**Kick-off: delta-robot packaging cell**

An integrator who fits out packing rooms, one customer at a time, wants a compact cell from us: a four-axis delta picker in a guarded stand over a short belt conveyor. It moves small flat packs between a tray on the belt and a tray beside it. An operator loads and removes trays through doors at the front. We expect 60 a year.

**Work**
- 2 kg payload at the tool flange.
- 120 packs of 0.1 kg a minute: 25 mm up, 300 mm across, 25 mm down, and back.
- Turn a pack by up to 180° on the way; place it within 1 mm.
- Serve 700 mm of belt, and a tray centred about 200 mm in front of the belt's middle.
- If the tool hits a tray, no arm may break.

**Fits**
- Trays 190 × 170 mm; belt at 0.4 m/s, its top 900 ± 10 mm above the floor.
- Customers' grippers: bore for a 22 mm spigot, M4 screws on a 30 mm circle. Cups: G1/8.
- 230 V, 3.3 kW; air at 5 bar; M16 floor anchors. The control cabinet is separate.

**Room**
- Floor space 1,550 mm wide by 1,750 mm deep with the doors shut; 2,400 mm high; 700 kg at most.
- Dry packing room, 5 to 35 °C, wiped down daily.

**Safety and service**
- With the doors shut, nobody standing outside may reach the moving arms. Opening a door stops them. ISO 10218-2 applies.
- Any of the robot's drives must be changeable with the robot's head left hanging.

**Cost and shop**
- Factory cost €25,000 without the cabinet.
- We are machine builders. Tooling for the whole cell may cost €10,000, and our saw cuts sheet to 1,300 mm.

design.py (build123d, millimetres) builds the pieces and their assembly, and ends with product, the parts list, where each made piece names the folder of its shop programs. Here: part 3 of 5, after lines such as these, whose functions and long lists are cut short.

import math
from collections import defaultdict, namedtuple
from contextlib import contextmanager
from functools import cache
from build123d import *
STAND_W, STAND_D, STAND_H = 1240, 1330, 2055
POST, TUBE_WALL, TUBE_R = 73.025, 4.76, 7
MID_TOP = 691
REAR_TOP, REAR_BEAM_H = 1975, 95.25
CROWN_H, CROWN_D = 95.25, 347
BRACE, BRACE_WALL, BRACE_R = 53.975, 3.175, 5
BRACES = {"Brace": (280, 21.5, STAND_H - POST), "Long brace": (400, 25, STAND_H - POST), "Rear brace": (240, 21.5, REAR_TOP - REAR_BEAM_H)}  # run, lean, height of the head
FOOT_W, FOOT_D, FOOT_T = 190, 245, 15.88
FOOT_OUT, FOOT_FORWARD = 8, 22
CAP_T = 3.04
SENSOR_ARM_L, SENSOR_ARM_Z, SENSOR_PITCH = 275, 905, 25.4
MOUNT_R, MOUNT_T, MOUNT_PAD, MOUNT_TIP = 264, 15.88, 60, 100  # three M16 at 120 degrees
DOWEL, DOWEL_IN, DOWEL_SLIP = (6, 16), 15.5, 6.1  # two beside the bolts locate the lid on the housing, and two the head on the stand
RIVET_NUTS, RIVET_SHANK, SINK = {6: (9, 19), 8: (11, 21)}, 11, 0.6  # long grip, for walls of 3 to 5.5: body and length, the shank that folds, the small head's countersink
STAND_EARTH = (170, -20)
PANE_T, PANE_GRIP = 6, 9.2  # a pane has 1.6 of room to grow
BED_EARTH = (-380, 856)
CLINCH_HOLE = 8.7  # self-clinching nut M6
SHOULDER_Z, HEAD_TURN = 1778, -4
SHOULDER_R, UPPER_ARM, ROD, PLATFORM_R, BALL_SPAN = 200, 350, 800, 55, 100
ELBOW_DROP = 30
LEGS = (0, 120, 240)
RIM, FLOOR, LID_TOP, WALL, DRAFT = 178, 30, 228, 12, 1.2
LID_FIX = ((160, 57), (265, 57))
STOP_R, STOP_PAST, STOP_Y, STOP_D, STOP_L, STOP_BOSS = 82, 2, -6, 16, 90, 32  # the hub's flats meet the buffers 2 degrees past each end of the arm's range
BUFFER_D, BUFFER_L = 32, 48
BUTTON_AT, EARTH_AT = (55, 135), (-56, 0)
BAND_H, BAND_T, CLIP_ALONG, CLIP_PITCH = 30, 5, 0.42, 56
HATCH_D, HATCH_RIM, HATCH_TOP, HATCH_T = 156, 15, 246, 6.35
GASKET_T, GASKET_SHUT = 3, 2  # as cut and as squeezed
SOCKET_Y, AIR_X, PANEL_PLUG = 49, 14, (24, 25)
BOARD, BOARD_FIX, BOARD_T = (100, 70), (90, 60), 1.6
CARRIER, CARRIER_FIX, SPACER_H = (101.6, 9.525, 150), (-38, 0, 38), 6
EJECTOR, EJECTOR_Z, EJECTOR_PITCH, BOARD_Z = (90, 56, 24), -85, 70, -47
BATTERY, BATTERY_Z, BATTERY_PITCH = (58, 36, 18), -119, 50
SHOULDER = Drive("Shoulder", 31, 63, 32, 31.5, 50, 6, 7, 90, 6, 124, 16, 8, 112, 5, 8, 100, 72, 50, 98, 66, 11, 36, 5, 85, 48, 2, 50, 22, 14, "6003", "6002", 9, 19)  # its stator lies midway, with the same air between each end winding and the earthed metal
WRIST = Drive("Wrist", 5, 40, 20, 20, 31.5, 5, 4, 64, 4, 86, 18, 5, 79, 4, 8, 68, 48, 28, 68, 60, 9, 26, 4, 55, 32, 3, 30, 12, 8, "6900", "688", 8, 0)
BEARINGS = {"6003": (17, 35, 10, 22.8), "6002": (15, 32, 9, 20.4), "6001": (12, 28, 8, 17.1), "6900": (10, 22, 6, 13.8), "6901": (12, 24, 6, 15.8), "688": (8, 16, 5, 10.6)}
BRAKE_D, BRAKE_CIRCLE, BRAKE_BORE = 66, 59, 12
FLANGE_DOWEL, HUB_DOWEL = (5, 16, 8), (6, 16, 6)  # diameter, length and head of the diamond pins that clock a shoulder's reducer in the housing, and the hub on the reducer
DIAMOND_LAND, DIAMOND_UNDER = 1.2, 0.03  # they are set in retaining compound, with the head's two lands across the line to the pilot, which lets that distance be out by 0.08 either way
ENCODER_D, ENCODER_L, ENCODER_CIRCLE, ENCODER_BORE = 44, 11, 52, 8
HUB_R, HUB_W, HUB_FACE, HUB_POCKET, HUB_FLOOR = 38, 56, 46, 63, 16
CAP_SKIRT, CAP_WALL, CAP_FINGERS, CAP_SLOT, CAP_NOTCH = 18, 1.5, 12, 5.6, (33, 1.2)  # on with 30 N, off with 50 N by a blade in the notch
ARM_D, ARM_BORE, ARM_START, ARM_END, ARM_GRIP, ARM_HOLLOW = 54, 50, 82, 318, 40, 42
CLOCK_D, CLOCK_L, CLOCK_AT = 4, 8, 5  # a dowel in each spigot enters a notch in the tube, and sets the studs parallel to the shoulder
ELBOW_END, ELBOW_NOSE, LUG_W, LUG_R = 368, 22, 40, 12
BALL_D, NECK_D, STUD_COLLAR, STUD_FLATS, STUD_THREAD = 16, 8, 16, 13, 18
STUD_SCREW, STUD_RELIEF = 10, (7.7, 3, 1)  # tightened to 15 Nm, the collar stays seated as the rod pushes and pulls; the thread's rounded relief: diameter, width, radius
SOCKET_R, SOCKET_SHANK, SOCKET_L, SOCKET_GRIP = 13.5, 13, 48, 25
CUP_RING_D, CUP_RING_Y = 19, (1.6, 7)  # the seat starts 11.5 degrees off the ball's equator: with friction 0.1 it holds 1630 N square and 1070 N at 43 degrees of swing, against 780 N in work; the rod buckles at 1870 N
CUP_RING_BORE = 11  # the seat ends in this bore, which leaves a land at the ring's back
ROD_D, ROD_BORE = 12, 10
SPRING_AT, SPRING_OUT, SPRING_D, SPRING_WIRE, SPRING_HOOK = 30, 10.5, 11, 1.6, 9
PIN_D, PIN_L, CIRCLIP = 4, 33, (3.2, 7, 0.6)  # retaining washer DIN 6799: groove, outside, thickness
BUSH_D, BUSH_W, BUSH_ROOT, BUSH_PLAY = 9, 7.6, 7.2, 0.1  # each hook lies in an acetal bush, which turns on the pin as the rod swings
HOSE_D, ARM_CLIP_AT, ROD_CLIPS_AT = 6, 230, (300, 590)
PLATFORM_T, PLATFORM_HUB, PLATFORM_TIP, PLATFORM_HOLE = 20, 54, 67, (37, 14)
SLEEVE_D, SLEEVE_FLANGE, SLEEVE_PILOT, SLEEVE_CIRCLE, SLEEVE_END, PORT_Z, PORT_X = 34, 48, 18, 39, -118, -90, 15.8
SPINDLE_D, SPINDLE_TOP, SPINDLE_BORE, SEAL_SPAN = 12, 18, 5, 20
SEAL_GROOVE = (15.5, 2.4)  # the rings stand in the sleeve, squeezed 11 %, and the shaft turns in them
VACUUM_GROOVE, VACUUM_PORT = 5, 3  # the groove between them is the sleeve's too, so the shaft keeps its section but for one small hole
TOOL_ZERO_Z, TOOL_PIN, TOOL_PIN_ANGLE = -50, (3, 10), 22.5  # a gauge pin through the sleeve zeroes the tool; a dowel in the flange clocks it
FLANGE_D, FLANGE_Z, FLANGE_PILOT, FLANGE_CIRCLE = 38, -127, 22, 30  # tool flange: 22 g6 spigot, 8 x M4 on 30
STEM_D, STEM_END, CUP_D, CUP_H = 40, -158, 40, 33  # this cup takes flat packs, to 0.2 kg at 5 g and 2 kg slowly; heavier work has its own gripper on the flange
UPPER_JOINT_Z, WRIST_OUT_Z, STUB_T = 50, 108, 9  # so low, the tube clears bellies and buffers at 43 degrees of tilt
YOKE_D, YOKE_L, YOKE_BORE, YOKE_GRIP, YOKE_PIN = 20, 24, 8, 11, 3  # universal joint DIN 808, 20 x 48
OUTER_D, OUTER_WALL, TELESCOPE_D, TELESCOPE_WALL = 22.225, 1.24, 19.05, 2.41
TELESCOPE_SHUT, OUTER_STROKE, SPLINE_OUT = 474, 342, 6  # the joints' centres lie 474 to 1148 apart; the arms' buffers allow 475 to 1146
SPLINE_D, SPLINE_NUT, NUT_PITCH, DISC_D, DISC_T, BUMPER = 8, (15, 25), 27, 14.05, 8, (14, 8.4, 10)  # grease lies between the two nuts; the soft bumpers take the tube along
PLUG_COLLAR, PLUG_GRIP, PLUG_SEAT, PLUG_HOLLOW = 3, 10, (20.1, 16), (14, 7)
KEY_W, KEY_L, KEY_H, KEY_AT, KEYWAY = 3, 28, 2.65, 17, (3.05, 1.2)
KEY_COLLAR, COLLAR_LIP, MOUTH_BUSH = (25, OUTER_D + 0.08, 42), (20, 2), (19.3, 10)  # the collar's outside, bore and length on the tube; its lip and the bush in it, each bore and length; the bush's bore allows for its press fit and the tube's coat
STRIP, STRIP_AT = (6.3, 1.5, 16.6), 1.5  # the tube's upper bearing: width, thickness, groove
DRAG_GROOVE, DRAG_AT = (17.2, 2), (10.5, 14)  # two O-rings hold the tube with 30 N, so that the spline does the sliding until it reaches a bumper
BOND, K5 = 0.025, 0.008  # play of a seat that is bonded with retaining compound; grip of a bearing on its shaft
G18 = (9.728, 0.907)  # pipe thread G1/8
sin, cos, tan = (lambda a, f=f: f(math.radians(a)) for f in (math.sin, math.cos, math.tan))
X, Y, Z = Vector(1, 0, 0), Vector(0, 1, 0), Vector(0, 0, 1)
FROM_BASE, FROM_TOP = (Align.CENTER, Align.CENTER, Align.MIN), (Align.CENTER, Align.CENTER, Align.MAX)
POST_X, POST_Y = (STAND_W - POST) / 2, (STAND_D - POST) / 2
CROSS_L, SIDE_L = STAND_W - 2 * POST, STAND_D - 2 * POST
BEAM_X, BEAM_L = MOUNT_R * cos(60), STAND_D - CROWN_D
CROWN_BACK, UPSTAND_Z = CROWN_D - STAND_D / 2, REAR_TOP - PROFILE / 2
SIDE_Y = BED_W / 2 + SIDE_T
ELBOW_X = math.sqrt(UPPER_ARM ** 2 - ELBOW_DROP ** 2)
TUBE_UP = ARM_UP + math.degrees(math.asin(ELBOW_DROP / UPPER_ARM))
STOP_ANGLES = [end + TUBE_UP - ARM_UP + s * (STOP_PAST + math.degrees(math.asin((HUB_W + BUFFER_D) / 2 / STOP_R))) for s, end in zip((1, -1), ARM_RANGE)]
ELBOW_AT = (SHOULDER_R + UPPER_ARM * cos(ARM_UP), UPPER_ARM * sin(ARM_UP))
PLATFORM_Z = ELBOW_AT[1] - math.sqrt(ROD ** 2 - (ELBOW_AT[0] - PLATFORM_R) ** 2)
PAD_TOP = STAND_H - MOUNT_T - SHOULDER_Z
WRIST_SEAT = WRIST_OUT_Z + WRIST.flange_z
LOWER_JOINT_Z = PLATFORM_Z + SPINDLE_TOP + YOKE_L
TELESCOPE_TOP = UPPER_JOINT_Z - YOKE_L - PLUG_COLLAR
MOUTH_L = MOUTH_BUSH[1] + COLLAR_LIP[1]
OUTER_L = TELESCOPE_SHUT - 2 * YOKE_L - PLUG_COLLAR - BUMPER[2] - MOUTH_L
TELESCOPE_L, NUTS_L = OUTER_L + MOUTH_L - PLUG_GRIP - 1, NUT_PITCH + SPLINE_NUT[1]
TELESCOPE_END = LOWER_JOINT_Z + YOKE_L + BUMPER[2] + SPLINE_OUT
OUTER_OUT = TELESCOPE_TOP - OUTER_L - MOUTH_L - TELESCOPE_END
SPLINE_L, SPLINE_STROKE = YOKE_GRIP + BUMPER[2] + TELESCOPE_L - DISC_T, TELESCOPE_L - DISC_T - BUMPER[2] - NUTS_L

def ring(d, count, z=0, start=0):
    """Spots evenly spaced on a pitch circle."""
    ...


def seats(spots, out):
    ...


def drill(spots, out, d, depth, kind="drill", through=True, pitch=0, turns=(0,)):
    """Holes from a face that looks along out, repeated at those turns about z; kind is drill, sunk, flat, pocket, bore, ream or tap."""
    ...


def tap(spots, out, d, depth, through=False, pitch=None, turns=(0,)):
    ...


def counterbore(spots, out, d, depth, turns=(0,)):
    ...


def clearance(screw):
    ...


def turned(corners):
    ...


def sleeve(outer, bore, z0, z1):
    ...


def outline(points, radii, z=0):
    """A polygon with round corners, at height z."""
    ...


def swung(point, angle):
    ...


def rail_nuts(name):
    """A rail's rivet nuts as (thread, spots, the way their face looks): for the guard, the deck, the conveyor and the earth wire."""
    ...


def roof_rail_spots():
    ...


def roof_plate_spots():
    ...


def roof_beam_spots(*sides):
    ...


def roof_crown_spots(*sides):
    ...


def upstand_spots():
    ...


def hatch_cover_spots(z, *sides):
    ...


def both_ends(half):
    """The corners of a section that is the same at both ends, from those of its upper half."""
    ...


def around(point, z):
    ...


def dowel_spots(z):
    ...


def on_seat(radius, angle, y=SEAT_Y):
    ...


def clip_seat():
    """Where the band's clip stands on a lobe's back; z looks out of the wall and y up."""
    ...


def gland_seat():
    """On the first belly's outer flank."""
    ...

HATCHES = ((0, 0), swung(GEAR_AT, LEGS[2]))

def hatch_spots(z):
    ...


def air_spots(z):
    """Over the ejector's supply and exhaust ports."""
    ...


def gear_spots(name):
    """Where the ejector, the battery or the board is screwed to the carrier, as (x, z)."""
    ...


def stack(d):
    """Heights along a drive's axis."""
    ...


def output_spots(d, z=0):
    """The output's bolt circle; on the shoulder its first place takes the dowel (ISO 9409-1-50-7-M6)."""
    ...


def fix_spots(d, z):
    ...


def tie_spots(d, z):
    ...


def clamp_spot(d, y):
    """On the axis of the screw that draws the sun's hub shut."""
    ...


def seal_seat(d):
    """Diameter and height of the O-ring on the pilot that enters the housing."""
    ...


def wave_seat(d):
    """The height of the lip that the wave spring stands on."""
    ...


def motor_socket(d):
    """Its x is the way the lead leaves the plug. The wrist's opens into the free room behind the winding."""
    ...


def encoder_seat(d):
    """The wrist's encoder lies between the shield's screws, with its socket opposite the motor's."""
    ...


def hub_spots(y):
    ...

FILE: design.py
# ---- rods: z along the rod from the ball's centre, y away from the other rod ----
def socket_section():
    slope = 20
    touch = (2 * SOCKET_R * cos(slope), SOCKET_R * sin(slope))
    neck = touch[1] + (touch[0] - SOCKET_SHANK) / 2 / tan(slope)
    end = SOCKET_L + SOCKET_GRIP
    return [(0, -SOCKET_R), (2 * SOCKET_R, 0, 0, SOCKET_R), (*touch, 0, SOCKET_R), (SOCKET_SHANK, neck), (SOCKET_SHANK, SOCKET_L, 0.4), (ROD_BORE - 0.15, SOCKET_L), (ROD_BORE - 0.15, end, 0.5), (0, end)]


def socket_cuts():
    """What is milled off the head, as (y, z) corners: the side toward the stud, and the back."""
    return [(CUP_RING_Y[0], -20), (CUP_RING_Y[0], 11.5), (-12, 31), (-20, 31), (-20, -20)], [(9.5, -20), (20, -20), (20, 24), (9.5, 24)]


def make_socket():
    with BuildPart() as piece:
        add(turned(socket_section()))
        for corners, radii in zip(socket_cuts(), ((0, 5, 0, 0, 0), (0, 0, 0, 0))):
            extrude(Plane.YZ * Face(outline(corners, radii)), 20, both=True, mode=Mode.SUBTRACT)
        drill([(0, CUP_RING_Y[0], 0)], -Y, CUP_RING_D, CUP_RING_Y[1] - CUP_RING_Y[0], "pocket", False)
        drill([(0, CUP_RING_Y[0], 0)], -Y, 13, 9.5 - CUP_RING_Y[0])
        drill([(SOCKET_SHANK / 2, 0, SPRING_AT)], X, PIN_D, SOCKET_SHANK, "ream")
    return piece.part


def cup_ring_section():
    r, (low, high) = BALL_D / 2 + 0.02, CUP_RING_Y
    return [(2 * math.sqrt(r * r - low * low), low, 0, -r), (CUP_RING_D + 0.09, low), (CUP_RING_D + 0.09, high, 0.4), (CUP_RING_BORE, high),
            (CUP_RING_BORE, math.sqrt(r * r - CUP_RING_BORE ** 2 / 4))]


def make_cup_ring():
    return turned(cup_ring_section())


CIRCLIP_AT = SPRING_OUT + BUSH_W / 2 + 0.2
CIRCLIP_GROOVE = (CIRCLIP_AT, CIRCLIP_AT + CIRCLIP[2] + 0.05)


def spring_pin_section():
    d, (near, far) = PIN_D + 0.025, CIRCLIP_GROOVE
    return both_ends([(d, near), (CIRCLIP[0], near), (CIRCLIP[0], far), (d, far), (d, PIN_L / 2, 0.3), (0, PIN_L / 2)])


def make_spring_pin():
    return turned(spring_pin_section())


def make_rod_tube():
    return sleeve(ROD_D, ROD_BORE, SOCKET_L, ROD - SOCKET_L)


def bush_section():
    r = SPRING_WIRE / 2 + 0.2
    bore, end, middle = PIN_D + BUSH_PLAY, BUSH_W / 2, BUSH_ROOT + 2 * r
    flank = math.sqrt(r * r - (middle - BUSH_D) ** 2 / 4)
    return [(bore, -end), (BUSH_D, -end, 0.4), (BUSH_D, -flank), (BUSH_ROOT, 0, 0, -r), (BUSH_D, flank, 0, -r), (BUSH_D, end, 0.4), (bore, end)]


def make_spring_bush():
    return turned(bush_section())


def make_circlip():
    groove, outer, t = CIRCLIP
    with BuildPart() as piece:
        add(sleeve(outer, groove, 0, t))
        Box(outer, groove - 0.4, t, align=(Align.MIN, Align.CENTER, Align.MIN), mode=Mode.SUBTRACT)
    return piece.part


def make_rod_spring():
    """Along z between two bushes, with an open hook at each end."""
    r = (SPRING_D - SPRING_WIRE) / 2
    eye = (BALL_SPAN + BUSH_ROOT + SPRING_WIRE) / 2 - r
    with BuildPart() as piece:
        add(sleeve(SPRING_D, SPRING_D - 2 * SPRING_WIRE, SPRING_HOOK - eye, eye - SPRING_HOOK))  # 32 coils, drawn as their sleeve
        for s in (-1, 1):
            with BuildLine(Plane.YZ) as hook:
                Line((r, s * (eye - SPRING_HOOK - 1)), (r, s * eye))
                ThreePointArc((r, s * eye), (0, s * (eye + r)), (-r, s * eye))
                Line((-r, s * eye), (-r, s * (eye - 1)))
            with BuildSketch(Plane((0, r, s * (eye - SPRING_HOOK - 1)))):
                Circle(SPRING_WIRE / 2 - 0.01)
            sweep(path=hook.wire())
    return piece.part


def hose_clip(d):
    """A band round a tube of that diameter, with an eye on +y for the hose."""
    with BuildPart() as piece:
        with BuildSketch():
            Circle(d / 2 + 1.2)
            with Locations((0, d / 2 + 4.5)):
                Circle(HOSE_D / 2 + 1.6)
                Circle(HOSE_D / 2 + 0.2, mode=Mode.SUBTRACT)
            Circle(d / 2, mode=Mode.SUBTRACT)
        extrude(amount=3, both=True)
    return piece.part


# ---- platform and tool ----
def platform_outline():
    with BuildSketch() as sketch:
        Circle(PLATFORM_HUB / 2)
        with PolarLocations(PLATFORM_TIP / 2, 3):
            Rectangle(PLATFORM_TIP, LUG_W)
        fillet([v for v in sketch.vertices() if Vector(v).length > PLATFORM_TIP], 4)
        fillet([v for v in sketch.vertices() if Vector(v).length < PLATFORM_HUB / 2 + 1 and abs((Vector(v).get_signed_angle(X) % 120) - 60) < 30], 6)
    return sketch.sketch


def make_platform():
    top, (_, seat, width, _) = PLATFORM_T / 2, BEARINGS["6901"]
    with BuildPart() as piece:
        extrude(platform_outline(), top, both=True)
        drill([(0, 0, top)], Z, seat, width, "bore", False)
        drill([(0, 0, top)], Z, SLEEVE_PILOT, PLATFORM_T, "bore")
        drill(ring(2 * PLATFORM_HOLE[0], 3, top), Z, PLATFORM_HOLE[1], PLATFORM_T)
        counterbore(ring(SLEEVE_CIRCLE, 3, top), Z, 8, 6)
        drill(ring(SLEEVE_CIRCLE, 3, top), Z, clearance(4), PLATFORM_T)
        tap([(PLATFORM_R, LUG_W / 2, 0)], Y, STUD_SCREW, LUG_W, True, turns=LEGS)
    return piece.part


def sleeve_grooves():
    """(from, to): for the upper ring, the vacuum and the lower ring."""
    widths = (SEAL_GROOVE[1], VACUUM_GROOVE, SEAL_GROOVE[1])
    return [(z - w / 2, z + w / 2) for z, w in zip((PORT_Z + SEAL_SPAN / 2, PORT_Z, PORT_Z - SEAL_SPAN / 2), widths)]


def sleeve_section():
    top, seat, width, bore = -PLATFORM_T / 2, BEARINGS["6901"][1] + BOND, BEARINGS["6901"][2], SPINDLE_D + 0.1
    grooves = [corner for z0, z1 in sleeve_grooves() for corner in ((bore, z1), (SEAL_GROOVE[0], z1), (SEAL_GROOVE[0], z0), (bore, z0))]
    return [(seat, SLEEVE_END, 0.5), (SLEEVE_D, SLEEVE_END, 1), (SLEEVE_D, top - 26), (SLEEVE_FLANGE, top - 13), (SLEEVE_FLANGE, top, 0.5), (SLEEVE_PILOT - 0.03, top), (SLEEVE_PILOT - 0.03, top + 4, 0.5),
            (13, top + 4), (13, PORT_Z + 22), (bore, PORT_Z + 22), *grooves, (bore, SLEEVE_END + width + 1, 0.8), (19, SLEEVE_END + width + 1), (19, SLEEVE_END + width), (seat, SLEEVE_END + width)]


def make_vacuum_sleeve():
    with BuildPart() as piece:
        add(turned(sleeve_section()))
        tap(ring(SLEEVE_CIRCLE, 3, -PLATFORM_T / 2), Z, 4, 8)
        counterbore([(SLEEVE_D / 2, 0, PORT_Z)], X, 11, SLEEVE_D / 2 - PORT_X)  # a flat for the fitting's seal
        tap([(PORT_X, 0, PORT_Z)], X, 5, 6)
        drill([(PORT_X, 0, PORT_Z)], X, 4.2, PORT_X - 4)
        drill([(0, SLEEVE_D / 2, TOOL_ZERO_Z)], Y, TOOL_PIN[0], SLEEVE_D / 2 - 5, "ream")
    return piece.part


def tool_pin_spot(z):
    return swung((FLANGE_CIRCLE / 2, 0, z), TOOL_PIN_ANGLE)


def tool_shaft_section():
    free, width = SPINDLE_D - 0.06, BEARINGS["6901"][2]
    return [(0, FLANGE_Z - 3), (FLANGE_PILOT - 0.02, FLANGE_Z - 3, 0.5), (FLANGE_PILOT - 0.02, FLANGE_Z), (FLANGE_D, FLANGE_Z, 0.5), (FLANGE_D, SLEEVE_END - 2, 0.5), (15, SLEEVE_END - 2), (15, SLEEVE_END),
            (SPINDLE_D + K5, SLEEVE_END), (SPINDLE_D + K5, SLEEVE_END + width), (free, SLEEVE_END + width + 1), (free, 2), (SPINDLE_D, 3), (SPINDLE_D, SPINDLE_TOP, 0.7),
            (YOKE_BORE - 0.02, SPINDLE_TOP), (YOKE_BORE - 0.02, SPINDLE_TOP + YOKE_GRIP - 0.5, 0.5), (0, SPINDLE_TOP + YOKE_GRIP - 0.5)]


def make_tool_shaft():
    with BuildPart() as piece:
        add(turned(tool_shaft_section()))
        drill([(0, 0, FLANGE_Z - 3)], -Z, SPINDLE_BORE, PORT_Z - FLANGE_Z + 6, through=False)
        drill([(SPINDLE_D / 2, 0, PORT_Z)], X, VACUUM_PORT, SPINDLE_D / 2, "sunk", False)  # countersunk, it passes the lower ring unhurt
        drill([(0, YOKE_BORE / 2, SPINDLE_TOP + YOKE_GRIP / 2)], Y, YOKE_PIN, YOKE_BORE, "ream")
        tap(ring(FLANGE_CIRCLE, 8, FLANGE_Z), -Z, 4, SLEEVE_END - 2 - FLANGE_Z, True)
        drill([tool_pin_spot(FLANGE_Z)], -Z, TOOL_PIN[0], SLEEVE_END - 2 - FLANGE_Z, "ream")
        drill([(0, SPINDLE_D / 2, TOOL_ZERO_Z)], Y, TOOL_PIN[0], 5, "sunk", False)
    return piece.part


def stem_section():
    return [(8.8, STEM_END), (STEM_D, STEM_END, 1.5), (STEM_D, FLANGE_Z, 0.5), (FLANGE_PILOT, FLANGE_Z, 0.4), (FLANGE_PILOT, FLANGE_Z - 3.05), (15, FLANGE_Z - 3.05), (15, FLANGE_Z - 4.2), (8.8, FLANGE_Z - 4.2)]


def make_tool_stem():
    with BuildPart() as piece:
        add(turned(stem_section()))
        tap([(0, 0, STEM_END)], -Z, G18[0], 10, pitch=G18[1])
        counterbore(ring(FLANGE_CIRCLE, 4, STEM_END, 45), -Z, 7.5, 17)
        drill(ring(FLANGE_CIRCLE, 4, STEM_END, 45), -Z, clearance(4), FLANGE_Z - STEM_END)
        drill([tool_pin_spot(FLANGE_Z)], Z, TOOL_PIN[0] + 0.1, 5, through=False)
    return piece.part


def make_suction_cup():
    return turned([(5, 7), (5, -11), (CUP_D - 8, -12), (CUP_D - 8, -14), (CUP_D - 14, -21), (CUP_D - 3, -CUP_H), (CUP_D, -CUP_H), (CUP_D, -CUP_H + 2), (CUP_D - 9, -21), (CUP_D, -13), (CUP_D, -5, 1.5), (20, -4), (20, 0), (G18[0], 0), (G18[0], 7)])


def make_hose_fitting():
    return turned([(2.5, -4.5), (5, -4.5), (5, 0), (10, 0), (10, 13), (12, 13), (12, 16), (HOSE_D + 0.1, 16), (HOSE_D + 0.1, 4), (2.5, 4)])


# ---- telescope ----
def make_yoke():
    """Half a universal joint: the cross lies at the origin with one pin on y, the hub along z."""
    with BuildPart() as piece:
        with BuildSketch(Plane.XZ):
            Circle(4.5)
            Rectangle(9, YOKE_L / 2, align=(Align.CENTER, Align.MIN))
        extrude(amount=YOKE_D / 2, both=True)
        Box(YOKE_D, 12, 2 * YOKE_L, mode=Mode.SUBTRACT)
        Cylinder(YOKE_D / 2, 2 * YOKE_L, mode=Mode.INTERSECT)
        add(sleeve(YOKE_D, 0, YOKE_L / 2, YOKE_L))
        counterbore([(0, 0, YOKE_L)], Z, YOKE_BORE, YOKE_GRIP)
        drill([(0, YOKE_D / 2, 0)], Y, 4.56, YOKE_D)
        drill([(0, YOKE_D / 2, YOKE_L - YOKE_GRIP / 2)], Y, YOKE_PIN, YOKE_D)
    return piece.part


def make_cross():
    with BuildPart() as piece:
        Box(11.9, 11.9, 7)
        chamfer(piece.edges().filter_by(Axis.Z), 3)
        for turn in ((90, 0, 0), (0, 90, 0)):
            Cylinder(2.25, YOKE_D - 1, rotation=turn)
    return piece.part


def stub_section():
    low = UPPER_JOINT_Z + YOKE_L - WRIST_OUT_Z
    return [(0, low - YOKE_GRIP + 0.5), (YOKE_BORE - BOND, low - YOKE_GRIP + 0.5, 0.5), (YOKE_BORE - BOND, low), (YOKE_D - 2, low, 0.5), (YOKE_D - 2, -STUB_T),
            (WRIST.out_d + 1, -STUB_T, 0.5), (WRIST.out_d + 1, 0, 0.5), (WRIST.pilot - 0.02, 0), (WRIST.pilot - 0.02, 3, 0.5), (0, 3)]


def make_drive_stub():
    low = UPPER_JOINT_Z + YOKE_L - WRIST_OUT_Z
    with BuildPart() as piece:
        add(turned(stub_section()))
        drill(output_spots(WRIST), Z, clearance(WRIST.out_screw), STUB_T)
        drill([(0, YOKE_BORE / 2, low - YOKE_GRIP / 2)], Y, YOKE_PIN, YOKE_BORE, "ream")
    return piece.part


def plug_section():
    top, spigot, (hollow, deep) = PLUG_COLLAR + YOKE_GRIP - 0.5, PLUG_SEAT[0] - 0.08, PLUG_HOLLOW
    return [(0, deep - PLUG_GRIP), (hollow, deep - PLUG_GRIP), (hollow, -PLUG_GRIP), (spigot, -PLUG_GRIP, 0.5), (spigot, 0), (OUTER_D - 0.6, 0), (OUTER_D - 0.6, PLUG_COLLAR, 0.5),
            (YOKE_BORE - BOND, PLUG_COLLAR), (YOKE_BORE - BOND, top, 0.5), (0, top)]


def make_tube_plug():
    with BuildPart() as piece:
        add(turned(plug_section()))
        drill([(YOKE_BORE / 2, 0, PLUG_COLLAR + YOKE_GRIP / 2)], X, YOKE_PIN, YOKE_BORE, "ream")
    return piece.part


def key_slots(z0, z1, width, floor):
    """Two opposite slots between those centres, from that far off the axis outward."""
    with BuildPart() as slots:
        with BuildSketch(*[plane.offset(floor) for plane in (Plane.XZ, Plane.XZ.rotated((0, 0, 180)))]):
            with Locations((0, (z0 + z1) / 2)):
                SlotCenterToCenter(z1 - z0, width, rotation=90)
        extrude(amount=5)
    return slots.part


KEY_ENDS = (KEY_AT - (KEY_L - KEY_W) / 2, KEY_AT + (KEY_L - KEY_W) / 2)  # the centres of a key's round ends, above the outer tube's lower end
KEYWAY_ENDS = (KEY_ENDS[0] + MOUTH_L, KEY_ENDS[1] + MOUTH_L + OUTER_STROKE)
KEY_SEAT = KEY_W - 0.03


def outer_section():
    """Its lower end lies at z = 0; the ramp under the plug's seat leads the strip and the O-rings in."""
    bore, (seat, deep) = OUTER_D - 2 * OUTER_WALL, PLUG_SEAT
    return [(bore, 0), (OUTER_D, 0), (OUTER_D, OUTER_L), (seat, OUTER_L, 0.4), (seat, OUTER_L - deep), (bore, OUTER_L - deep - 1)]


def make_outer_tube():
    with BuildPart() as piece:
        add(turned(outer_section()))
        add(key_slots(*KEY_ENDS, KEY_SEAT, OUTER_D / 2 - 3), mode=Mode.SUBTRACT)
        drill([(0, OUTER_D / 2, OUTER_L - (PLUG_GRIP + PLUG_SEAT[1]) / 2)], Y, 3, OUTER_D)  # vents
    return piece.part


def make_tube_key():
    with BuildPart() as piece:
        with BuildSketch():
            SlotOverall(KEY_L, KEY_W)
        extrude(amount=KEY_H)
    return piece.part


def collar_section():
    """It covers the keys, and carries the mouth's bush below the outer tube's end, z = 0."""
    (d, bore, length), (lip, lip_l) = KEY_COLLAR, COLLAR_LIP
    return [(lip, -MOUTH_L), (d, -MOUTH_L, 1), (d, length, 0.5), (bore, length, 0.4), (bore, lip_l - MOUTH_L), (lip, lip_l - MOUTH_L)]


def make_key_collar():
    return turned(collar_section())

def mouth_bush_section():
    (bore, length), d = MOUTH_BUSH, KEY_COLLAR[1] + 0.05
    return [(bore, -length), (d, -length, 0.4), (d, 0), (bore, 0, 0.4)]


def make_mouth_bush():
    return turned(mouth_bush_section())


def make_guide_strip():
    width, t, groove = STRIP
    with BuildPart() as piece:
        add(sleeve(groove + 2 * t, groove, -width, 0))
        with Locations((groove / 2, 0, -width / 2)):
            Box(4 * t, 1, 2 * width, rotation=(30, 0, 0), mode=Mode.SUBTRACT)
    return piece.part


def tube_grooves():
    """(diameter, from, to): for the two O-rings and the guide strip."""
    d, width = DRAG_GROOVE
    return [*[(d, TELESCOPE_L - at - width / 2, TELESCOPE_L - at + width / 2) for at in DRAG_AT[::-1]], (STRIP[2], TELESCOPE_L - STRIP_AT - STRIP[0] - 0.1, TELESCOPE_L - STRIP_AT)]


def telescope_section():
    """Its lower end, with the nuts' seat, lies at z = 0."""
    bore, seat = TELESCOPE_D - 2 * TELESCOPE_WALL, SPLINE_NUT[0]
    grooves = [corner for d, z0, z1 in tube_grooves() for corner in ((TELESCOPE_D, z0), (d, z0), (d, z1), (TELESCOPE_D, z1))]
    return [(seat, 0, 0.4), (TELESCOPE_D, 0), *grooves, (TELESCOPE_D, TELESCOPE_L), (bore, TELESCOPE_L), (bore, NUTS_L), (seat, NUTS_L)]


def make_telescope_tube():
    """The keyways' closed ends stop it in the outer tube."""
    with BuildPart() as piece:
        add(turned(telescope_section()))
        add(key_slots(*KEYWAY_ENDS, KEYWAY[0], TELESCOPE_D / 2 - KEYWAY[1]), mode=Mode.SUBTRACT)
    return piece.part


def make_spline_shaft():
    with BuildPart() as piece:
        add(turned([(0, 0), (SPLINE_D - 0.02, 0, 0.4), (SPLINE_D - 0.02, SPLINE_L, 0.4), (0, SPLINE_L)]))
        with Locations(*[(0, s * SPLINE_D / 2, YOKE_GRIP) for s in (-1, 1)]):
            Cylinder(1, SPLINE_L, align=FROM_BASE, mode=Mode.SUBTRACT)
        drill([(SPLINE_D / 2, 0, YOKE_GRIP / 2)], X, YOKE_PIN, SPLINE_D)
        counterbore([(0, 0, SPLINE_L)], Z, 4, 10)
    return piece.part


def make_spline_nut():
    with BuildPart() as piece:
        add(sleeve(SPLINE_NUT[0] - 0.03, SPLINE_D + 0.04, 0, SPLINE_NUT[1]))
        with Locations(*[(0, s * SPLINE_D / 2, 0) for s in (-1, 1)]):
            Cylinder(0.97, SPLINE_NUT[1], align=FROM_BASE)
    return piece.part


GUIDE_DISC = [(4.5, 0), (DISC_D, 0, 0.5), (DISC_D, DISC_T, 0.5), (4.5, DISC_T)]


def make_guide_disc():
    with BuildPart() as piece:
        add(turned(GUIDE_DISC))
        drill(ring(10, 2, DISC_T), Z, 1.5, DISC_T)  # vents
    return piece.part


# ---- standard parts ----
@cache
def screw(standard, d, length):
    head_d, head_h, key = {"ISO4762": ({3: 5.5, 4: 7, 5: 8.5, 6: 10, 8: 13, 10: 16, 16: 24}[d], d, 0.8 * d), "ISO7380": ({4: 7.6, 5: 9.5, 6: 10.5, 8: 14, 10: 17.5}.get(d), 0.55 * d, 0.6 * d), "ISO4026": (0, 0, d / 2)}[standard]
    head = {"ISO4762": [(d, 0), (head_d, 0), (head_d, d, d / 10)], "ISO7380": [(d, 0), (head_d, 0), (head_d, d / 12), (0.75 * d, head_h, 0, d)] if head_d else [], "ISO4026": [(d, 0)]}[standard]
    with BuildPart() as piece:
        add(turned([(0, -length), (d, -length, min(0.6, 0.12 * d)), *head, (0, head_h)]))
        with BuildSketch(Plane.XY.offset(head_h)):
            RegularPolygon(key / 2, 6, major_radius=False)
        extrude(amount=-(0.55 * head_h or 0.4 * d), mode=Mode.SUBTRACT)
    return piece.part


def flanged_screw(length):
    with BuildPart() as piece:
        add(screw("ISO7380", 6, length))
        add(turned([(0, 0), (13.6, 0), (13.6, 1.2, 0.4), (6, 1.2), (6, 0.5), (0, 0.5)]))
    return piece.part


def dowel(d, length):
    return turned([(0, 0), (d, 0, d / 10), (d, length, d / 10), (0, length)])


def diamond_pin(d, length, head):
    """Its head stands on z = 0, with the lands on the y axis."""
    with BuildPart() as piece:
        add(turned([(0, 0), (d - DIAMOND_UNDER, 0, d / 10), (d - DIAMOND_UNDER, head), (d, head), (d, length, d / 10), (0, length)]))
        with BuildSketch():
            Circle(d)
            half = [(DIAMOND_LAND / 2, -d / 2), (DIAMOND_LAND / 2 + d / 2 * tan(30), 0), (DIAMOND_LAND / 2, d / 2)]
            Polygon(*half, *[(-x, -y) for x, y in half], align=None, mode=Mode.SUBTRACT)
        extrude(amount=head, mode=Mode.SUBTRACT)
    return piece.part


def o_ring(bore, cord):
    with BuildPart() as piece:
        Torus((bore + cord) / 2, cord / 2)
    return piece.part


def inner_ring(number):
    bore, _, width, split_d = BEARINGS[number]
    return sleeve(split_d, bore, 0, width)


def outer_ring(number):
    _, d, width, split_d = BEARINGS[number]
    return turned([(split_d + 0.2, 0), (d, 0, 0.3), (d, width, 0.3), (split_d + 0.2, width)])


def rivet_nut(d):
    body, length = RIVET_NUTS[d]  # once set it bulges behind the wall; drawn straight
    return turned([(d + 1.2, 0), (body + 2 * SINK, 0), (body, -SINK), (body, -length, 0.5), (d, -length), (d, -RIVET_SHANK), (d + 1.2, -RIVET_SHANK)])


def make_clinch_nut():
    return turned([(6, -0.9), (CLINCH_HOLE, -0.9), (CLINCH_HOLE, 0), (11, 0), (11, 4), (6, 4)])


def thin_nut(d, flats, height):
    with BuildPart() as piece:
        with BuildSketch():
            RegularPolygon(flats / 2, 6, major_radius=False)
            Circle(d / 2, mode=Mode.SUBTRACT)
        extrude(amount=height)
    return piece.part


# ---- where each copy stands, the body that carries it, and the step that puts it there ----
PLACES, BODIES, JOINS, STEPS = defaultdict(list), defaultdict(list, frame=[]), [], [[]]
HEAD = Pos(0, 0, SHOULDER_Z) * Rot(0, 0, HEAD_TURN)
PLATFORM = HEAD * Pos(0, 0, PLATFORM_Z)
SIDES = (-1, 1)


def frame(origin=(0, 0, 0), z=Z, x=None):
    return Plane(Vector(origin), x_dir=x, z_dir=z).location


def point(place, at=(0, 0, 0)):
    return [round(v, 3) for v in (place * Pos(Vector(at))).position]


def heading(place, way):
    return [round(v, 6) for v in (place * Pos(Vector(way))).position - place.position]


def stand(name, place, body="frame"):
    PLACES[name].append(place)
    BODIES[body].append(copy := f"{name}-{len(PLACES[name])}")
    return copy


def step(copies, way, travel):
    STEPS[-1].append({"put": copies, "from": way, "travel": travel} if travel else {"put": copies} | ({"in_place": way} if way else {}))


def put(name, place, way=None, travel=0, body="frame", on=(), by=""):
    """One copy that comes from that way, in its own axes, and is joined to the copies in `on`."""
    copy = stand(name, place, body)
    step([copy], heading(place, way) if travel else way, travel)
    JOINS.extend([copy, other, by] for other in on)
    return copy


def put_unit(parts, way=None, travel=0):
    """The parts (name, place, body) of a bought unit, in one step."""
    copies = [stand(*part) for part in parts]
    step(copies, heading(parts[0][1], way) if travel else None, travel)
    return copies


def screw_in(name, place, spots, out, body="frame", sunk=0):
    step([stand(name, place * seat, body) for seat in seats(spots, out)], heading(place, out), int(SCREWS[name].rpartition("x")[2]) + 3 + sunk)


def put_nuts(name, place, spots, out, holder, by):
    nuts = [stand(name, place * seat) for seat in seats(spots, out)]
    step(nuts, heading(place, out), 30)
    JOINS.extend([nut, holder, by] for nut in nuts)


def put_earth(place):
    put("Earth lug", place, Z, 20)
    screw_in("Earth screw", place, [(0, 0, 1.5)], Z)


def put_bearing(name, place, way, travel, inner_body, outer_body):
    return put_unit([(f"{name} inner ring", place, inner_body), (f"{name} outer ring", place, outer_body)], way, travel)


@contextmanager
def group(name, way, travel):
    """What is built aside first, and then comes from that way."""
    STEPS.append([])
    yield
    steps = STEPS.pop()
    STEPS[-1].append({"group": name, "steps": steps})
    step([f"@{name}"], list(way), travel)


# Every thread on the robot, the ball studs and the spindle nut among them, is set with medium thread-locker, which also seals the holes through the housing.
SCREWS = {"Frame screw": "ISO4762 M8x50", "Guard screw": "ISO7380 M6x50", "Corner screw": "ISO7380 M6x55", "Hinge screw": "ISO4762 M5x30", "Handle screw": "ISO7380 M6x40", "Switch screw": "ISO4762 M5x45",
          "Box screw": "ISO7380 M5x30", "Sensor screw": "ISO7380 M4x6", "Light sensor screw": "ISO4762 M3x16", "Earth screw": "ISO7380 M6x20", "Bearer bolt": "ISO4762 M8x110", "Bearer screw": "ISO7380 M10x25",
          "Bed screw": "ISO7380 M6x12", "Plate screw": "ISO7380 M6x25", "Axle screw": "ISO7380 M8x20", "Tail screw": "ISO7380 M6x20", "Jack screw": "ISO4026 M5x40", "Bracket screw": "ISO7380 M6x14",
          "Shelf screw": "ISO7380 M6x16", "Tray screw": "ISO4762 M6x8", "Mount bolt": "ISO4762 M16x130", "Beam bolt": "ISO4762 M16x200", "Lid screw": "ISO4762 M6x55", "Clip screw": "ISO7380 M4x10",
          "Hatch screw": "ISO7380 M4x16", "Gear screw": "ISO4762 M3x8", "Board screw": "ISO4762 M3x16", "Drive screw": "ISO4762 M5x20", "Motor screw": "ISO4762 M4x90", "Shield screw": "ISO4762 M3x16",
          "Brake screw": "ISO4762 M3x25", "Encoder screw": "ISO4762 M3x8", "Wrist screw": "ISO4762 M4x12", "Stub screw": "ISO4762 M5x16", "Hub screw": "ISO4762 M6x25", "Sleeve screw": "ISO4762 M4x20",
          "Stem screw": "ISO4762 M4x20", "Disc screw": "ISO4762 M4x16", "Wrist motor screw": "ISO4762 M4x80", "Shoulder clamp screw": "ISO4762 M5x16", "Wrist clamp screw": "ISO4762 M4x12",
          "Button screw": "ISO4762 M5x12", "Cover screw": "ISO7380 M4x6"}
HIGH_TENSILE = ("Hub screw", "Drive screw", "Shoulder clamp screw", "Wrist clamp screw")  # class 12.9; the others are A2-70
# the stand's faces, front, right, rear and left: turn, half the depth across them, half the span between their posts
FACES = [(Rot(0, 0, 90 * k), (STAND_D, STAND_W)[k % 2] / 2, (CROSS_L, SIDE_L)[k % 2] / 2) for k in range(4)]


def lay_stand():
    """All of it is MIG welded in a jig and powder coated; then it gets its rivet nuts."""
    corners, feet, posts = ((-1, -1), (1, -1), (1, 1), (-1, 1)), [], []
    for sx, sy in corners:
        at = (sx * (STAND_W / 2 + FOOT_OUT - FOOT_W / 2), sy * POST_Y - FOOT_FORWARD, FOOT_T * (sx < 0))
        feet.append(stand("Foot", frame(at, Z * sx, X * sx)))
    step(feet, None, 0)
    for (sx, sy), foot in zip(corners, feet):
        posts.append(put("Post", frame((sx * POST_X, sy * POST_Y, (STAND_H + FOOT_T) / 2), -Y if sx > sy else Y, Z), X, 50, on=[foot], by="weld"))
    tops, rails = [], []
    for k, (turn, half, span) in enumerate(FACES):
        ends = [posts[k], posts[(k + 1) % 4]]
        level = lambda z: turn * Pos(0, POST / 2 - half, z)
        if k % 2 == 0:
            put("Low rail", level(FOOT_T + POST / 2), -Y, 120, on=ends, by="weld")
        top = ("Rear beam", REAR_TOP - REAR_BEAM_H / 2) if k == 2 else ("Side top rail" if k else "Front top rail", STAND_H - POST / 2)
        for name, z in (("Conveyor rail" if k % 2 else "Rear sill rail" if k else "Sill rail", MID_TOP - POST / 2), top):
            rails.append((name, level(z), put(name, level(z), -Y, 120, on=ends, by="weld")))
        tops.append(rails[-1][2])
        for s, post in zip(SIDES, ends):
            name = {(1, -1): "Long brace", (3, 1): "Long brace", (2, -1): "Rear brace", (2, 1): "Rear brace"}.get((k, s), "Brace")
            run, lean, head = BRACES[name]
            along, across = Vector(-s * sin(lean), 0, cos(lean)), Vector(s * cos(lean), 0, sin(lean))
            foot = Vector(s * span, BRACE / 2 - half, head - run / tan(lean))
            put(name, turn * frame(foot + across * BRACE / 2, along.cross(across), along), Z * -s, 120, on=[post, tops[k]], by="weld")
    crown_z, front = STAND_H + CROWN_H / 2, (POST - STAND_D) / 2
    crown = [put("Crown beam", Pos(0, y, crown_z), Z, 50, on=under, by="weld") for y, under in ((front, [tops[0], *posts[:2]]), (front + CROWN_D - POST, tops[1::2]))]
    for s in SIDES:
        put("Crown tie", Pos(s * POST_X, (CROWN_D - STAND_D) / 2, crown_z) * Rot(0, 0, 90), Z, 120, on=crown, by="weld")
        for beam, y in zip(crown, (front, front + CROWN_D - POST)):
            put("Crown cap", frame((s * (STAND_W / 2 - CAP_T), y, crown_z), X * s, Y), Z, 30, on=[beam], by="weld")
        put("Post cap", Pos(s * POST_X, POST_Y, STAND_H), Z, 30, on=[posts[2 + (s < 0)]], by="weld")
    beams = []
    for s in SIDES:
        riser = put("Riser", frame((s * BEAM_X, POST_Y, (STAND_H + REAR_TOP) / 2), Y, Z), X, 50, on=[tops[2]], by="weld")
        beams.append(put("Robot beam", Pos(s * BEAM_X, CROWN_D / 2, STAND_H + POST / 2) * Rot(0, 0, 90), Z, 120, on=[riser, crown[1]], by="weld"))
        put("Post cap", frame((s * BEAM_X, STAND_D / 2, STAND_H + POST / 2), Y, X), Z, 30, on=beams[-1:], by="weld")
    put("Mount plate", Pos(0, 0, STAND_H - MOUNT_T), -Z, 50, on=beams, by="weld")
    for spot in ring(2 * MOUNT_R, 3, STAND_H, 60)[::2]:
        put("Bolt sleeve", Pos(spot), Z, POST + 5, on=beams[1:], by="weld")
    arm = Pos((SENSOR_ARM_L - CROSS_L) / 2, POST_Y, SENSOR_ARM_Z)
    welded = put("Sensor arm", arm, X, 50, on=posts[3:], by="weld")
    put("Arm cap", arm * frame((SENSOR_ARM_L / 2, 0, 0), X, Y), Z, 30, on=[welded], by="weld")
    for name, place, copy in rails:
        for d, spots, out in rail_nuts(name):
            put_nuts(f"M{d} rivet nut", place, spots, out, copy, "crimp")
    return arm * frame((SENSOR_ARM_L / 2 - 40, -BRACE / 2, 10), -Y, X)


def lay_sheet(name, place, out, nuts, tapped=(), way_out=()):
    """A roof sheet, with the rivet nuts that each member of the stand has for it. Its screws are tightened to 1.5 Nm, without thread-locker, which crazes polycarbonate."""
    face = out.Z * PANE_T / 2
    for holder, spots in nuts.items():
        put_nuts("M6 rivet nut", place, [(x, y, -face) for x, y in spots], out, holder, "crimp")
    STEPS[-1].append({"put": [stand(name, place)], "path": [heading(place, move) for move in (out * 30, *way_out)]})
    heads = [(x, y, face) for spots in (*nuts.values(), tapped) for x, y in spots]
    step([stand("Roof screw", place * seat) for seat in seats(heads, out)], heading(place, out), 30)


def lay_roof():
    lay_sheet("Roof upstand", frame((0, (SIDE_L - PANE_T) / 2, UPSTAND_Z), -Y, X), Z, {"Rear beam-1": upstand_spots()}, way_out=(-Y * STAND_H / 2, Z * STAND_D))
    lay_sheet("Middle roof", Pos(0, 0, STAND_H - PANE_T / 2), -Z, {f"Robot beam-{k}": roof_beam_spots(s) for k, s in enumerate(SIDES, 1)})
    for k, s in enumerate(SIDES[::-1], 1):
        lay_sheet("Side roof", frame((0, 0, STAND_H + PANE_T / 2), Z * s, X * s), Z * s, {f"Side top rail-{k}": roof_rail_spots()}, roof_plate_spots())
    lay_sheet("Crown roof", Pos(0, (CROWN_D - STAND_D) / 2, STAND_H + CROWN_H + PANE_T / 2), Z, {f"Crown beam-{k}": roof_crown_spots(s) for k, s in enumerate(SIDES, 1)})
    for k, s in enumerate(SIDES, 1):
        put_nuts("M6 rivet nut", Pos(0, 0, STAND_H + POST), hatch_cover_spots(0, s), Z, f"Robot beam-{k}", "crimp")


def lay_drive(d, place, output, spinner):
    """A drive cartridge; output and spinner are the place and body of the reducer's output and the body of the rotor."""
    s, name = stack(d), d.name
    at = lambda z: place * Pos(0, 0, z)
    *_, sun = put_unit([(f"{name} reducer case", place, "frame"), (f"{name} reducer output", *output), (f"{name} reducer sun", place, spinner)])
    put(f"{name} O-ring", at(seal_seat(d)[1]), Z if d is SHOULDER else -Z, 50)
    with group(f"{spinner} motor", heading(place, Z), 30):
        housing = put(f"{name} motor housing", place)
        put(f"{name} stator", place, Z, 60, on=[housing], by="glue")
        put(f"{name} wave spring", at(wave_seat(d)), Z, 70, on=[housing], by="press")
        with group(f"{spinner} shaft", heading(place, Z), 100):
            shaft = put(f"{name} rotor shaft", place, body=spinner)
            put(f"{name} rotor", place, Z, 100, spinner, [shaft], "glue")
            for end, z, way in (("front", s.front_z, -Z), ("rear", s.rear_z, Z)):
                inner, outer = put_bearing(f"{name} {end} bearing", at(z), way, 60, spinner, "frame")
                JOINS.append([inner, shaft, "press"])
        put(f"{name} shield", place, Z, 60, on=[outer], by="glue")
        screw_in("Shield screw", place, ring(s.shield_circle, 4, s.shield_end, 45), Z)
        put("Motor socket", place * motor_socket(d), Z, 20)
        if d.brake_l:
            put_unit([("Brake magnet", at(s.shield_end), "frame"), ("Brake disc", at(s.shield_end), spinner)], Z, 40)
            screw_in("Brake screw", place, ring(BRAKE_CIRCLE, 3, s.encoder_z, 30), Z)
        _, disc = put_unit([("Encoder case", encoder := place * encoder_seat(d), "frame"), ("Encoder disc", encoder, spinner)], Z, 20)
        JOINS.append([disc, shaft, "glue"])
        screw_in("Encoder screw", encoder, ring(ENCODER_CIRCLE, 2, 3), Z)
    screw_in("Motor screw" if d is SHOULDER else "Wrist motor screw", place, tie_spots(d, s.shield_end), Z)
    screw_in(f"{name} clamp screw", place, [clamp_spot(d, -d.clamp_screw)], -Y, spinner, d.body_d / 2)
    JOINS.append([sun, shaft, "clamp"])
    put("Motor plug", place * motor_socket(d), Z, 20)


def leg_frame(n):
    return HEAD * Rot(0, 0, LEGS[n - 1])


def arm_frame(n):
    return leg_frame(n) * Pos(SHOULDER_R, 0, 0) * Rot(0, -TUBE_UP, 0)


def drive_frame(n):
    return leg_frame(n) * frame((SHOULDER_R, HUB_W / 2, 0), Y, X)


WRIST_AT = HEAD * Pos(0, 0, WRIST_OUT_Z)
HATCH_AT, GEAR_HATCH_AT = (HEAD * Pos(*at, HATCH_TOP + GASKET_SHUT + HATCH_T) for at in HATCHES)
CARRIER_AT = GEAR_HATCH_AT * Pos(0, 0, -HATCH_T)
EJECTOR_AT = CARRIER_AT * frame((0, CARRIER[1] / 2, EJECTOR_Z), Y, Z)
BATTERY_AT = CARRIER_AT * frame((0, -CARRIER[1] / 2, BATTERY_Z), -Y, -Z)
BOARD_AT = CARRIER_AT * frame((0, -CARRIER[1] / 2 - SPACER_H, BOARD_Z), -Y, X)
EARTHS = {"housing": HEAD * frame((*EARTH_AT, WRIST_SEAT), Z, Y), "conveyor": frame((BED_EARTH[0], SIDE_Y, BED_EARTH[1]), Y, -X),
          "stand": frame((-STAND_EARTH[0], POST_Y - STAND_EARTH[1], MID_TOP - POST), -Z, -X)}


def put_dowels(z, holder):
    for spot in dowel_spots(z - DOWEL[1] / 2):
        put("Head dowel", HEAD * Pos(spot), Z, 20, on=[holder], by="press")


def lay_head():
    housing = put("Housing", HEAD)
    for n in (1, 2, 3):
        place = drive_frame(n)
        put("Flange dowel", place * Pos(SHOULDER.fix_circle / 2, 0, SHOULDER.flange_z), -Z, 20, on=[housing], by="glue")
        with group(f"drive {n}", heading(place, -Z), 185):
            lay_drive(SHOULDER, place, (arm_frame(n) * frame((0, HUB_W / 2, 0), Y, X), f"arm {n}"), f"rotor {n}")
        screw_in("Drive screw", place, fix_spots(SHOULDER, SHOULDER.flange_z), -Z)
        for seat in seats([on_seat(STOP_R, a, STOP_Y) for a in STOP_ANGLES], Y):
            pin = put("Stop pin", leg_frame(n) * seat, -Z, 50, on=[housing], by="glue")
            put("Buffer", leg_frame(n) * seat, -Z, BUFFER_L + 5, on=[pin], by="glue")
    with group("wrist drive", Z, 100):
        lay_drive(WRIST, WRIST_AT, (WRIST_AT, "wrist"), "rotor 4")
    screw_in("Wrist screw", WRIST_AT, fix_spots(WRIST, WRIST.flange_z + WRIST.flange_t), Z, sunk=stack(WRIST).encoder_z)
    put_earth(EARTHS["housing"])
    put("Release button", HEAD * frame((*BUTTON_AT, FLOOR), -Z), Z, 40)
    put("Hose gland", HEAD * gland_seat().location, Z, 20)
    put_dowels(RIM, housing)
    lid = put("Lid", HEAD, Z, 80)
    put_dowels(PAD_TOP, lid)
    screw_in("Lid screw", HEAD, [spot for at in LID_FIX for spot in around(at, LID_TOP - 7)], Z)
    put("Seal band", HEAD, "wound", on=[housing, lid], by="glue")
    for n in (1, 2, 3):
        put("Band clip", clip := leg_frame(n) * clip_seat().location, Z, 20)
        screw_in("Clip screw", clip, [(0, s * CLIP_PITCH / 2, 2) for s in SIDES], Z)
    for at in HATCHES:
        put("Hatch gasket", HEAD * Pos(*at, HATCH_TOP - (GASKET_T - GASKET_SHUT) / 2), Z, 20)
    with group("service plate", Z, 60):
        put("Service plate", HATCH_AT * Pos(0, 0, -HATCH_T))
        for name, y in (("Power", SOCKET_Y), ("Signal", -SOCKET_Y)):
            put(f"{name} socket", HATCH_AT * Pos(0, y), Z, 25)
            put(f"{name} plug", HATCH_AT * Pos(0, y), -Z, 15)
    with group("gear plate", Z, CARRIER[2] + 20):
        put("Gear plate", CARRIER_AT)
        for name, spot in zip(("Air inlet", "Silencer"), air_spots(0)):
            put(name, GEAR_HATCH_AT * Pos(spot), Z, 25)
        put("Gear carrier", CARRIER_AT, -Z, 30)
        screw_in("Hatch screw", GEAR_HATCH_AT, [(x, 0, 0) for x in CARRIER_FIX], Z)
        for name, place, s in (("Ejector", EJECTOR_AT, 1), ("Battery", BATTERY_AT, -1)):
            put(name, place, Z, 30)
            screw_in("Gear screw", CARRIER_AT, [(x, s * (CARRIER[1] / 2 + 3), z) for x, z in gear_spots(name)], Y * s)
        spacers = seats([(x, -CARRIER[1] / 2, z) for x, z in gear_spots("Brake board")], -Y)
        step([stand("Board spacer", CARRIER_AT * seat) for seat in spacers], heading(CARRIER_AT, -Y), 20)
        put("Brake board", BOARD_AT, Z, 30)
        screw_in("Board screw", CARRIER_AT, [(x, -CARRIER[1] / 2 - SPACER_H - BOARD_T, z) for x, z in gear_spots("Brake board")], -Y)
    for hatch in (HATCH_AT, GEAR_HATCH_AT):
        screw_in("Hatch screw", hatch, hatch_spots(0), Z)


def lay_arm(n):
    arm, body = arm_frame(n), f"arm {n}"
    along = arm * frame(z=X, x=Z)
    with group(f"upper arm {n}", heading(arm, -Y), 20):
        hub = put("Hub", arm, body=body)
        put("Hub dowel", arm * frame((SHOULDER.out_circle / 2, HUB_W / 2 + HUB_DOWEL[2], 0), -Y, X), -Z, 20, body, [hub], "glue")
        put("Tube dowel", arm * frame((ARM_START + CLOCK_AT, ARM_D / 2, 0), -Y), -Z, 12, body, [hub], "press")
        tube = put("Arm tube", along, Z, 50, body, [hub], "glue")
        with group(f"elbow {n}", heading(arm, X), 50):
            elbow = put("Elbow", arm, body=body, on=[tube], by="glue")
            put("Tube dowel", arm * frame((ARM_END - CLOCK_AT, ARM_D / 2, 0), -Y), -Z, 12, body, [elbow], "press")
        for s in SIDES:
            put("Ball stud", arm * frame((ELBOW_X, s * LUG_W / 2, -ELBOW_DROP), Y * s), Z, 20, body)
    screw_in("Hub screw", arm, hub_spots(HUB_W / 2 - HUB_FLOOR), -Y, body)
    put("Hub cap", arm * frame((0, -HUB_W / 2, 0), -Y), Z, CAP_SKIRT + 5, body, [hub], "snap")


def yokes(z, upper_pin, bodies):
    """A universal joint whose upper yoke has its pin on that axis."""
    return [("Yoke", HEAD * frame((0, 0, z), Z, upper_pin.cross(Z)), bodies[0]), ("Cross", HEAD * Pos(0, 0, z), bodies[1]), ("Yoke", HEAD * frame((0, 0, z), -Z, upper_pin), bodies[2])]


def pin_yoke(z, way, body, shaft):
    put("Yoke pin", HEAD * frame(Z * z - way * (YOKE_D / 2 - 1), way), Z, 21, body, [shaft], "press")


def lay_telescope():
    shaft, tube_at, outer_at = (HEAD * Pos(0, 0, z) for z in (LOWER_JOINT_Z + YOKE_L - YOKE_GRIP, TELESCOPE_END, TELESCOPE_TOP - OUTER_L))
    pin = YOKE_L - YOKE_GRIP / 2
    with group("telescope", -Z, 30):
        spline, *nuts = put_unit([("Spline shaft", shaft, "spline")] + [("Spline nut", tube_at * Pos(0, 0, k * NUT_PITCH), "tube") for k in range(2)])
        put("Bumper", tube_at * Pos(0, 0, NUTS_L), Z, SPLINE_L, "tube", nuts[1:], "glue")
        put("Bumper", tube_at * Pos(0, 0, -BUMPER[2]), -Z, 40, "tube", nuts[:1], "glue")
        put("Guide disc", shaft * Pos(0, 0, SPLINE_L), Z, 20, "spline")
        screw_in("Disc screw", shaft, [(0, 0, SPLINE_L + DISC_T)], Z, "spline")
        put("Telescope tube", tube_at, Z, TELESCOPE_L, "tube", nuts, "glue")
        for at in DRAG_AT[::-1]:
            put("Drag ring", tube_at * Pos(0, 0, TELESCOPE_L - at), Z, at + 5, "tube")
        put("Guide strip", tube_at * Pos(0, 0, TELESCOPE_L - STRIP_AT), "wound", 0, "tube")
        outer = put("Outer tube", outer_at, -Z, OUTER_L + OUTER_OUT + 60, "outer tube")
        for s in SIDES:
            put("Tube key", outer_at * frame((0, s * (TELESCOPE_D / 2 - KEYWAY[1] + 0.05), KEY_AT), Y * s, Z), Z, 10, "outer tube", [outer], "press")
        with group("mouth", -Z, OUTER_OUT + 100):
            collar = put("Key collar", outer_at, body="outer tube", on=[outer], by="glue")
            put("Mouth bush", outer_at, Z, 60, "outer tube", [collar], "press")
        plug = put("Tube plug", outer_at * Pos(0, 0, OUTER_L), Z, 30, "outer tube", [outer], "glue")
        on_stub, _, on_plug = put_unit(yokes(UPPER_JOINT_Z, Y, ("wrist", "upper cross", "outer tube")), Z, 20)
        pin_yoke(UPPER_JOINT_Z - pin, X, "outer tube", plug)
        on_spline, _, on_spindle = put_unit(yokes(LOWER_JOINT_Z, X, ("spline", "lower cross", "tool")), -Z, 20)
        pin_yoke(LOWER_JOINT_Z + pin, X, "spline", spline)
        pin_yoke(UPPER_JOINT_Z + pin, Y, "wrist", put("Drive stub", WRIST_AT, Z, 20, "wrist", [on_stub], "glue"))
        JOINS.extend(([plug, on_plug, "glue"], [spline, on_spline, "glue"]))  # retaining compound keeps the reversing torque off the pins
    for seat in seats(output_spots(WRIST, -STUB_T), -Z):  # they come in from the side, above the key collar
        aside = Vector(seat.position.X, seat.position.Y).normalized() * SHOULDER_R
        STEPS[-1].append({"put": [stand("Stub screw", WRIST_AT * seat, "wrist")], "path": [heading(WRIST_AT, way) for way in (-Z * 3 * WRIST_OUT_Z, aside)]})
    at, width = lambda z: PLATFORM * Pos(0, 0, z), BEARINGS["6901"][2]
    with group("platform", -Z, 30):
        put("Platform", PLATFORM, body="platform")
        for leg in LEGS:
            for s in SIDES:
                put("Ball stud", PLATFORM * Rot(0, 0, leg) * frame((PLATFORM_R, s * LUG_W / 2, 0), Y * s), Z, 20, "platform")
        sleeve_copy = put("Vacuum sleeve", PLATFORM, -Z, 20, "platform")
        for s in (1, -1):
            put("Spindle O-ring", at(PORT_Z + s * SEAL_SPAN / 2), -Z, 45, "platform")
        screw_in("Sleeve screw", PLATFORM, ring(SLEEVE_CIRCLE, 3, PLATFORM_T / 2 - 6), Z, "platform")
        put("Hose fitting", PLATFORM * frame((PORT_X, 0, PORT_Z), X), Z, 20, "platform")
        with group("spindle", -Z, 170):  # its thread is taped while it passes the rings
            spindle = put("Tool shaft", PLATFORM, body="tool")
            inner, outer = put_bearing("Spindle bearing", at(SLEEVE_END), Z, 160, "tool", "platform")
            JOINS.extend(([inner, spindle, "press"], [outer, sleeve_copy, "glue"]))
            put("Tool dowel", PLATFORM * frame(tool_pin_spot(SLEEVE_END - 2), -Z), Z, 15, "tool", [spindle], "press")
        inner, _ = put_bearing("Spindle bearing", at(PLATFORM_T / 2 - width), Z, 40, "tool", "platform")
        JOINS.append([inner, spindle, "press"])  # a transition fit, which the nut draws on until the pair has no play
        put("Spindle shim", at(PLATFORM_T / 2), Z, 30, "tool")
        put("Spindle nut", at(PLATFORM_T / 2 + 1), Z, 30, "tool")
        with group("tool", -Z, 20):
            put("Tool stem", PLATFORM, body="tool")
            put("Stem O-ring", at(FLANGE_Z - 3.6), Z, 20, "tool")
        screw_in("Stem screw", PLATFORM, ring(FLANGE_CIRCLE, 4, STEM_END + 17, 45), -Z, "tool")
        put("Suction cup", at(STEM_END), -Z, 20, "tool")
    pin_yoke(LOWER_JOINT_Z - pin, Y, "tool", spindle)
    JOINS.append([spindle, on_spindle, "glue"])


def rod_ends(n, s):
    """The frames of a rod's two sockets, upper and lower."""
    upper, lower = Vector(ELBOW_AT[0], s * BALL_SPAN / 2, ELBOW_AT[1]), Vector(PLATFORM_R, s * BALL_SPAN / 2, PLATFORM_Z)
    return [leg_frame(n) * frame(a, way := (b - a).normalized(), (Y * s).cross(way)) for a, b in ((upper, lower), (lower, upper))]


def rod_name(n, s):
    return f"rod {n}{'ab'[s > 0]}"


SPRINGS = []
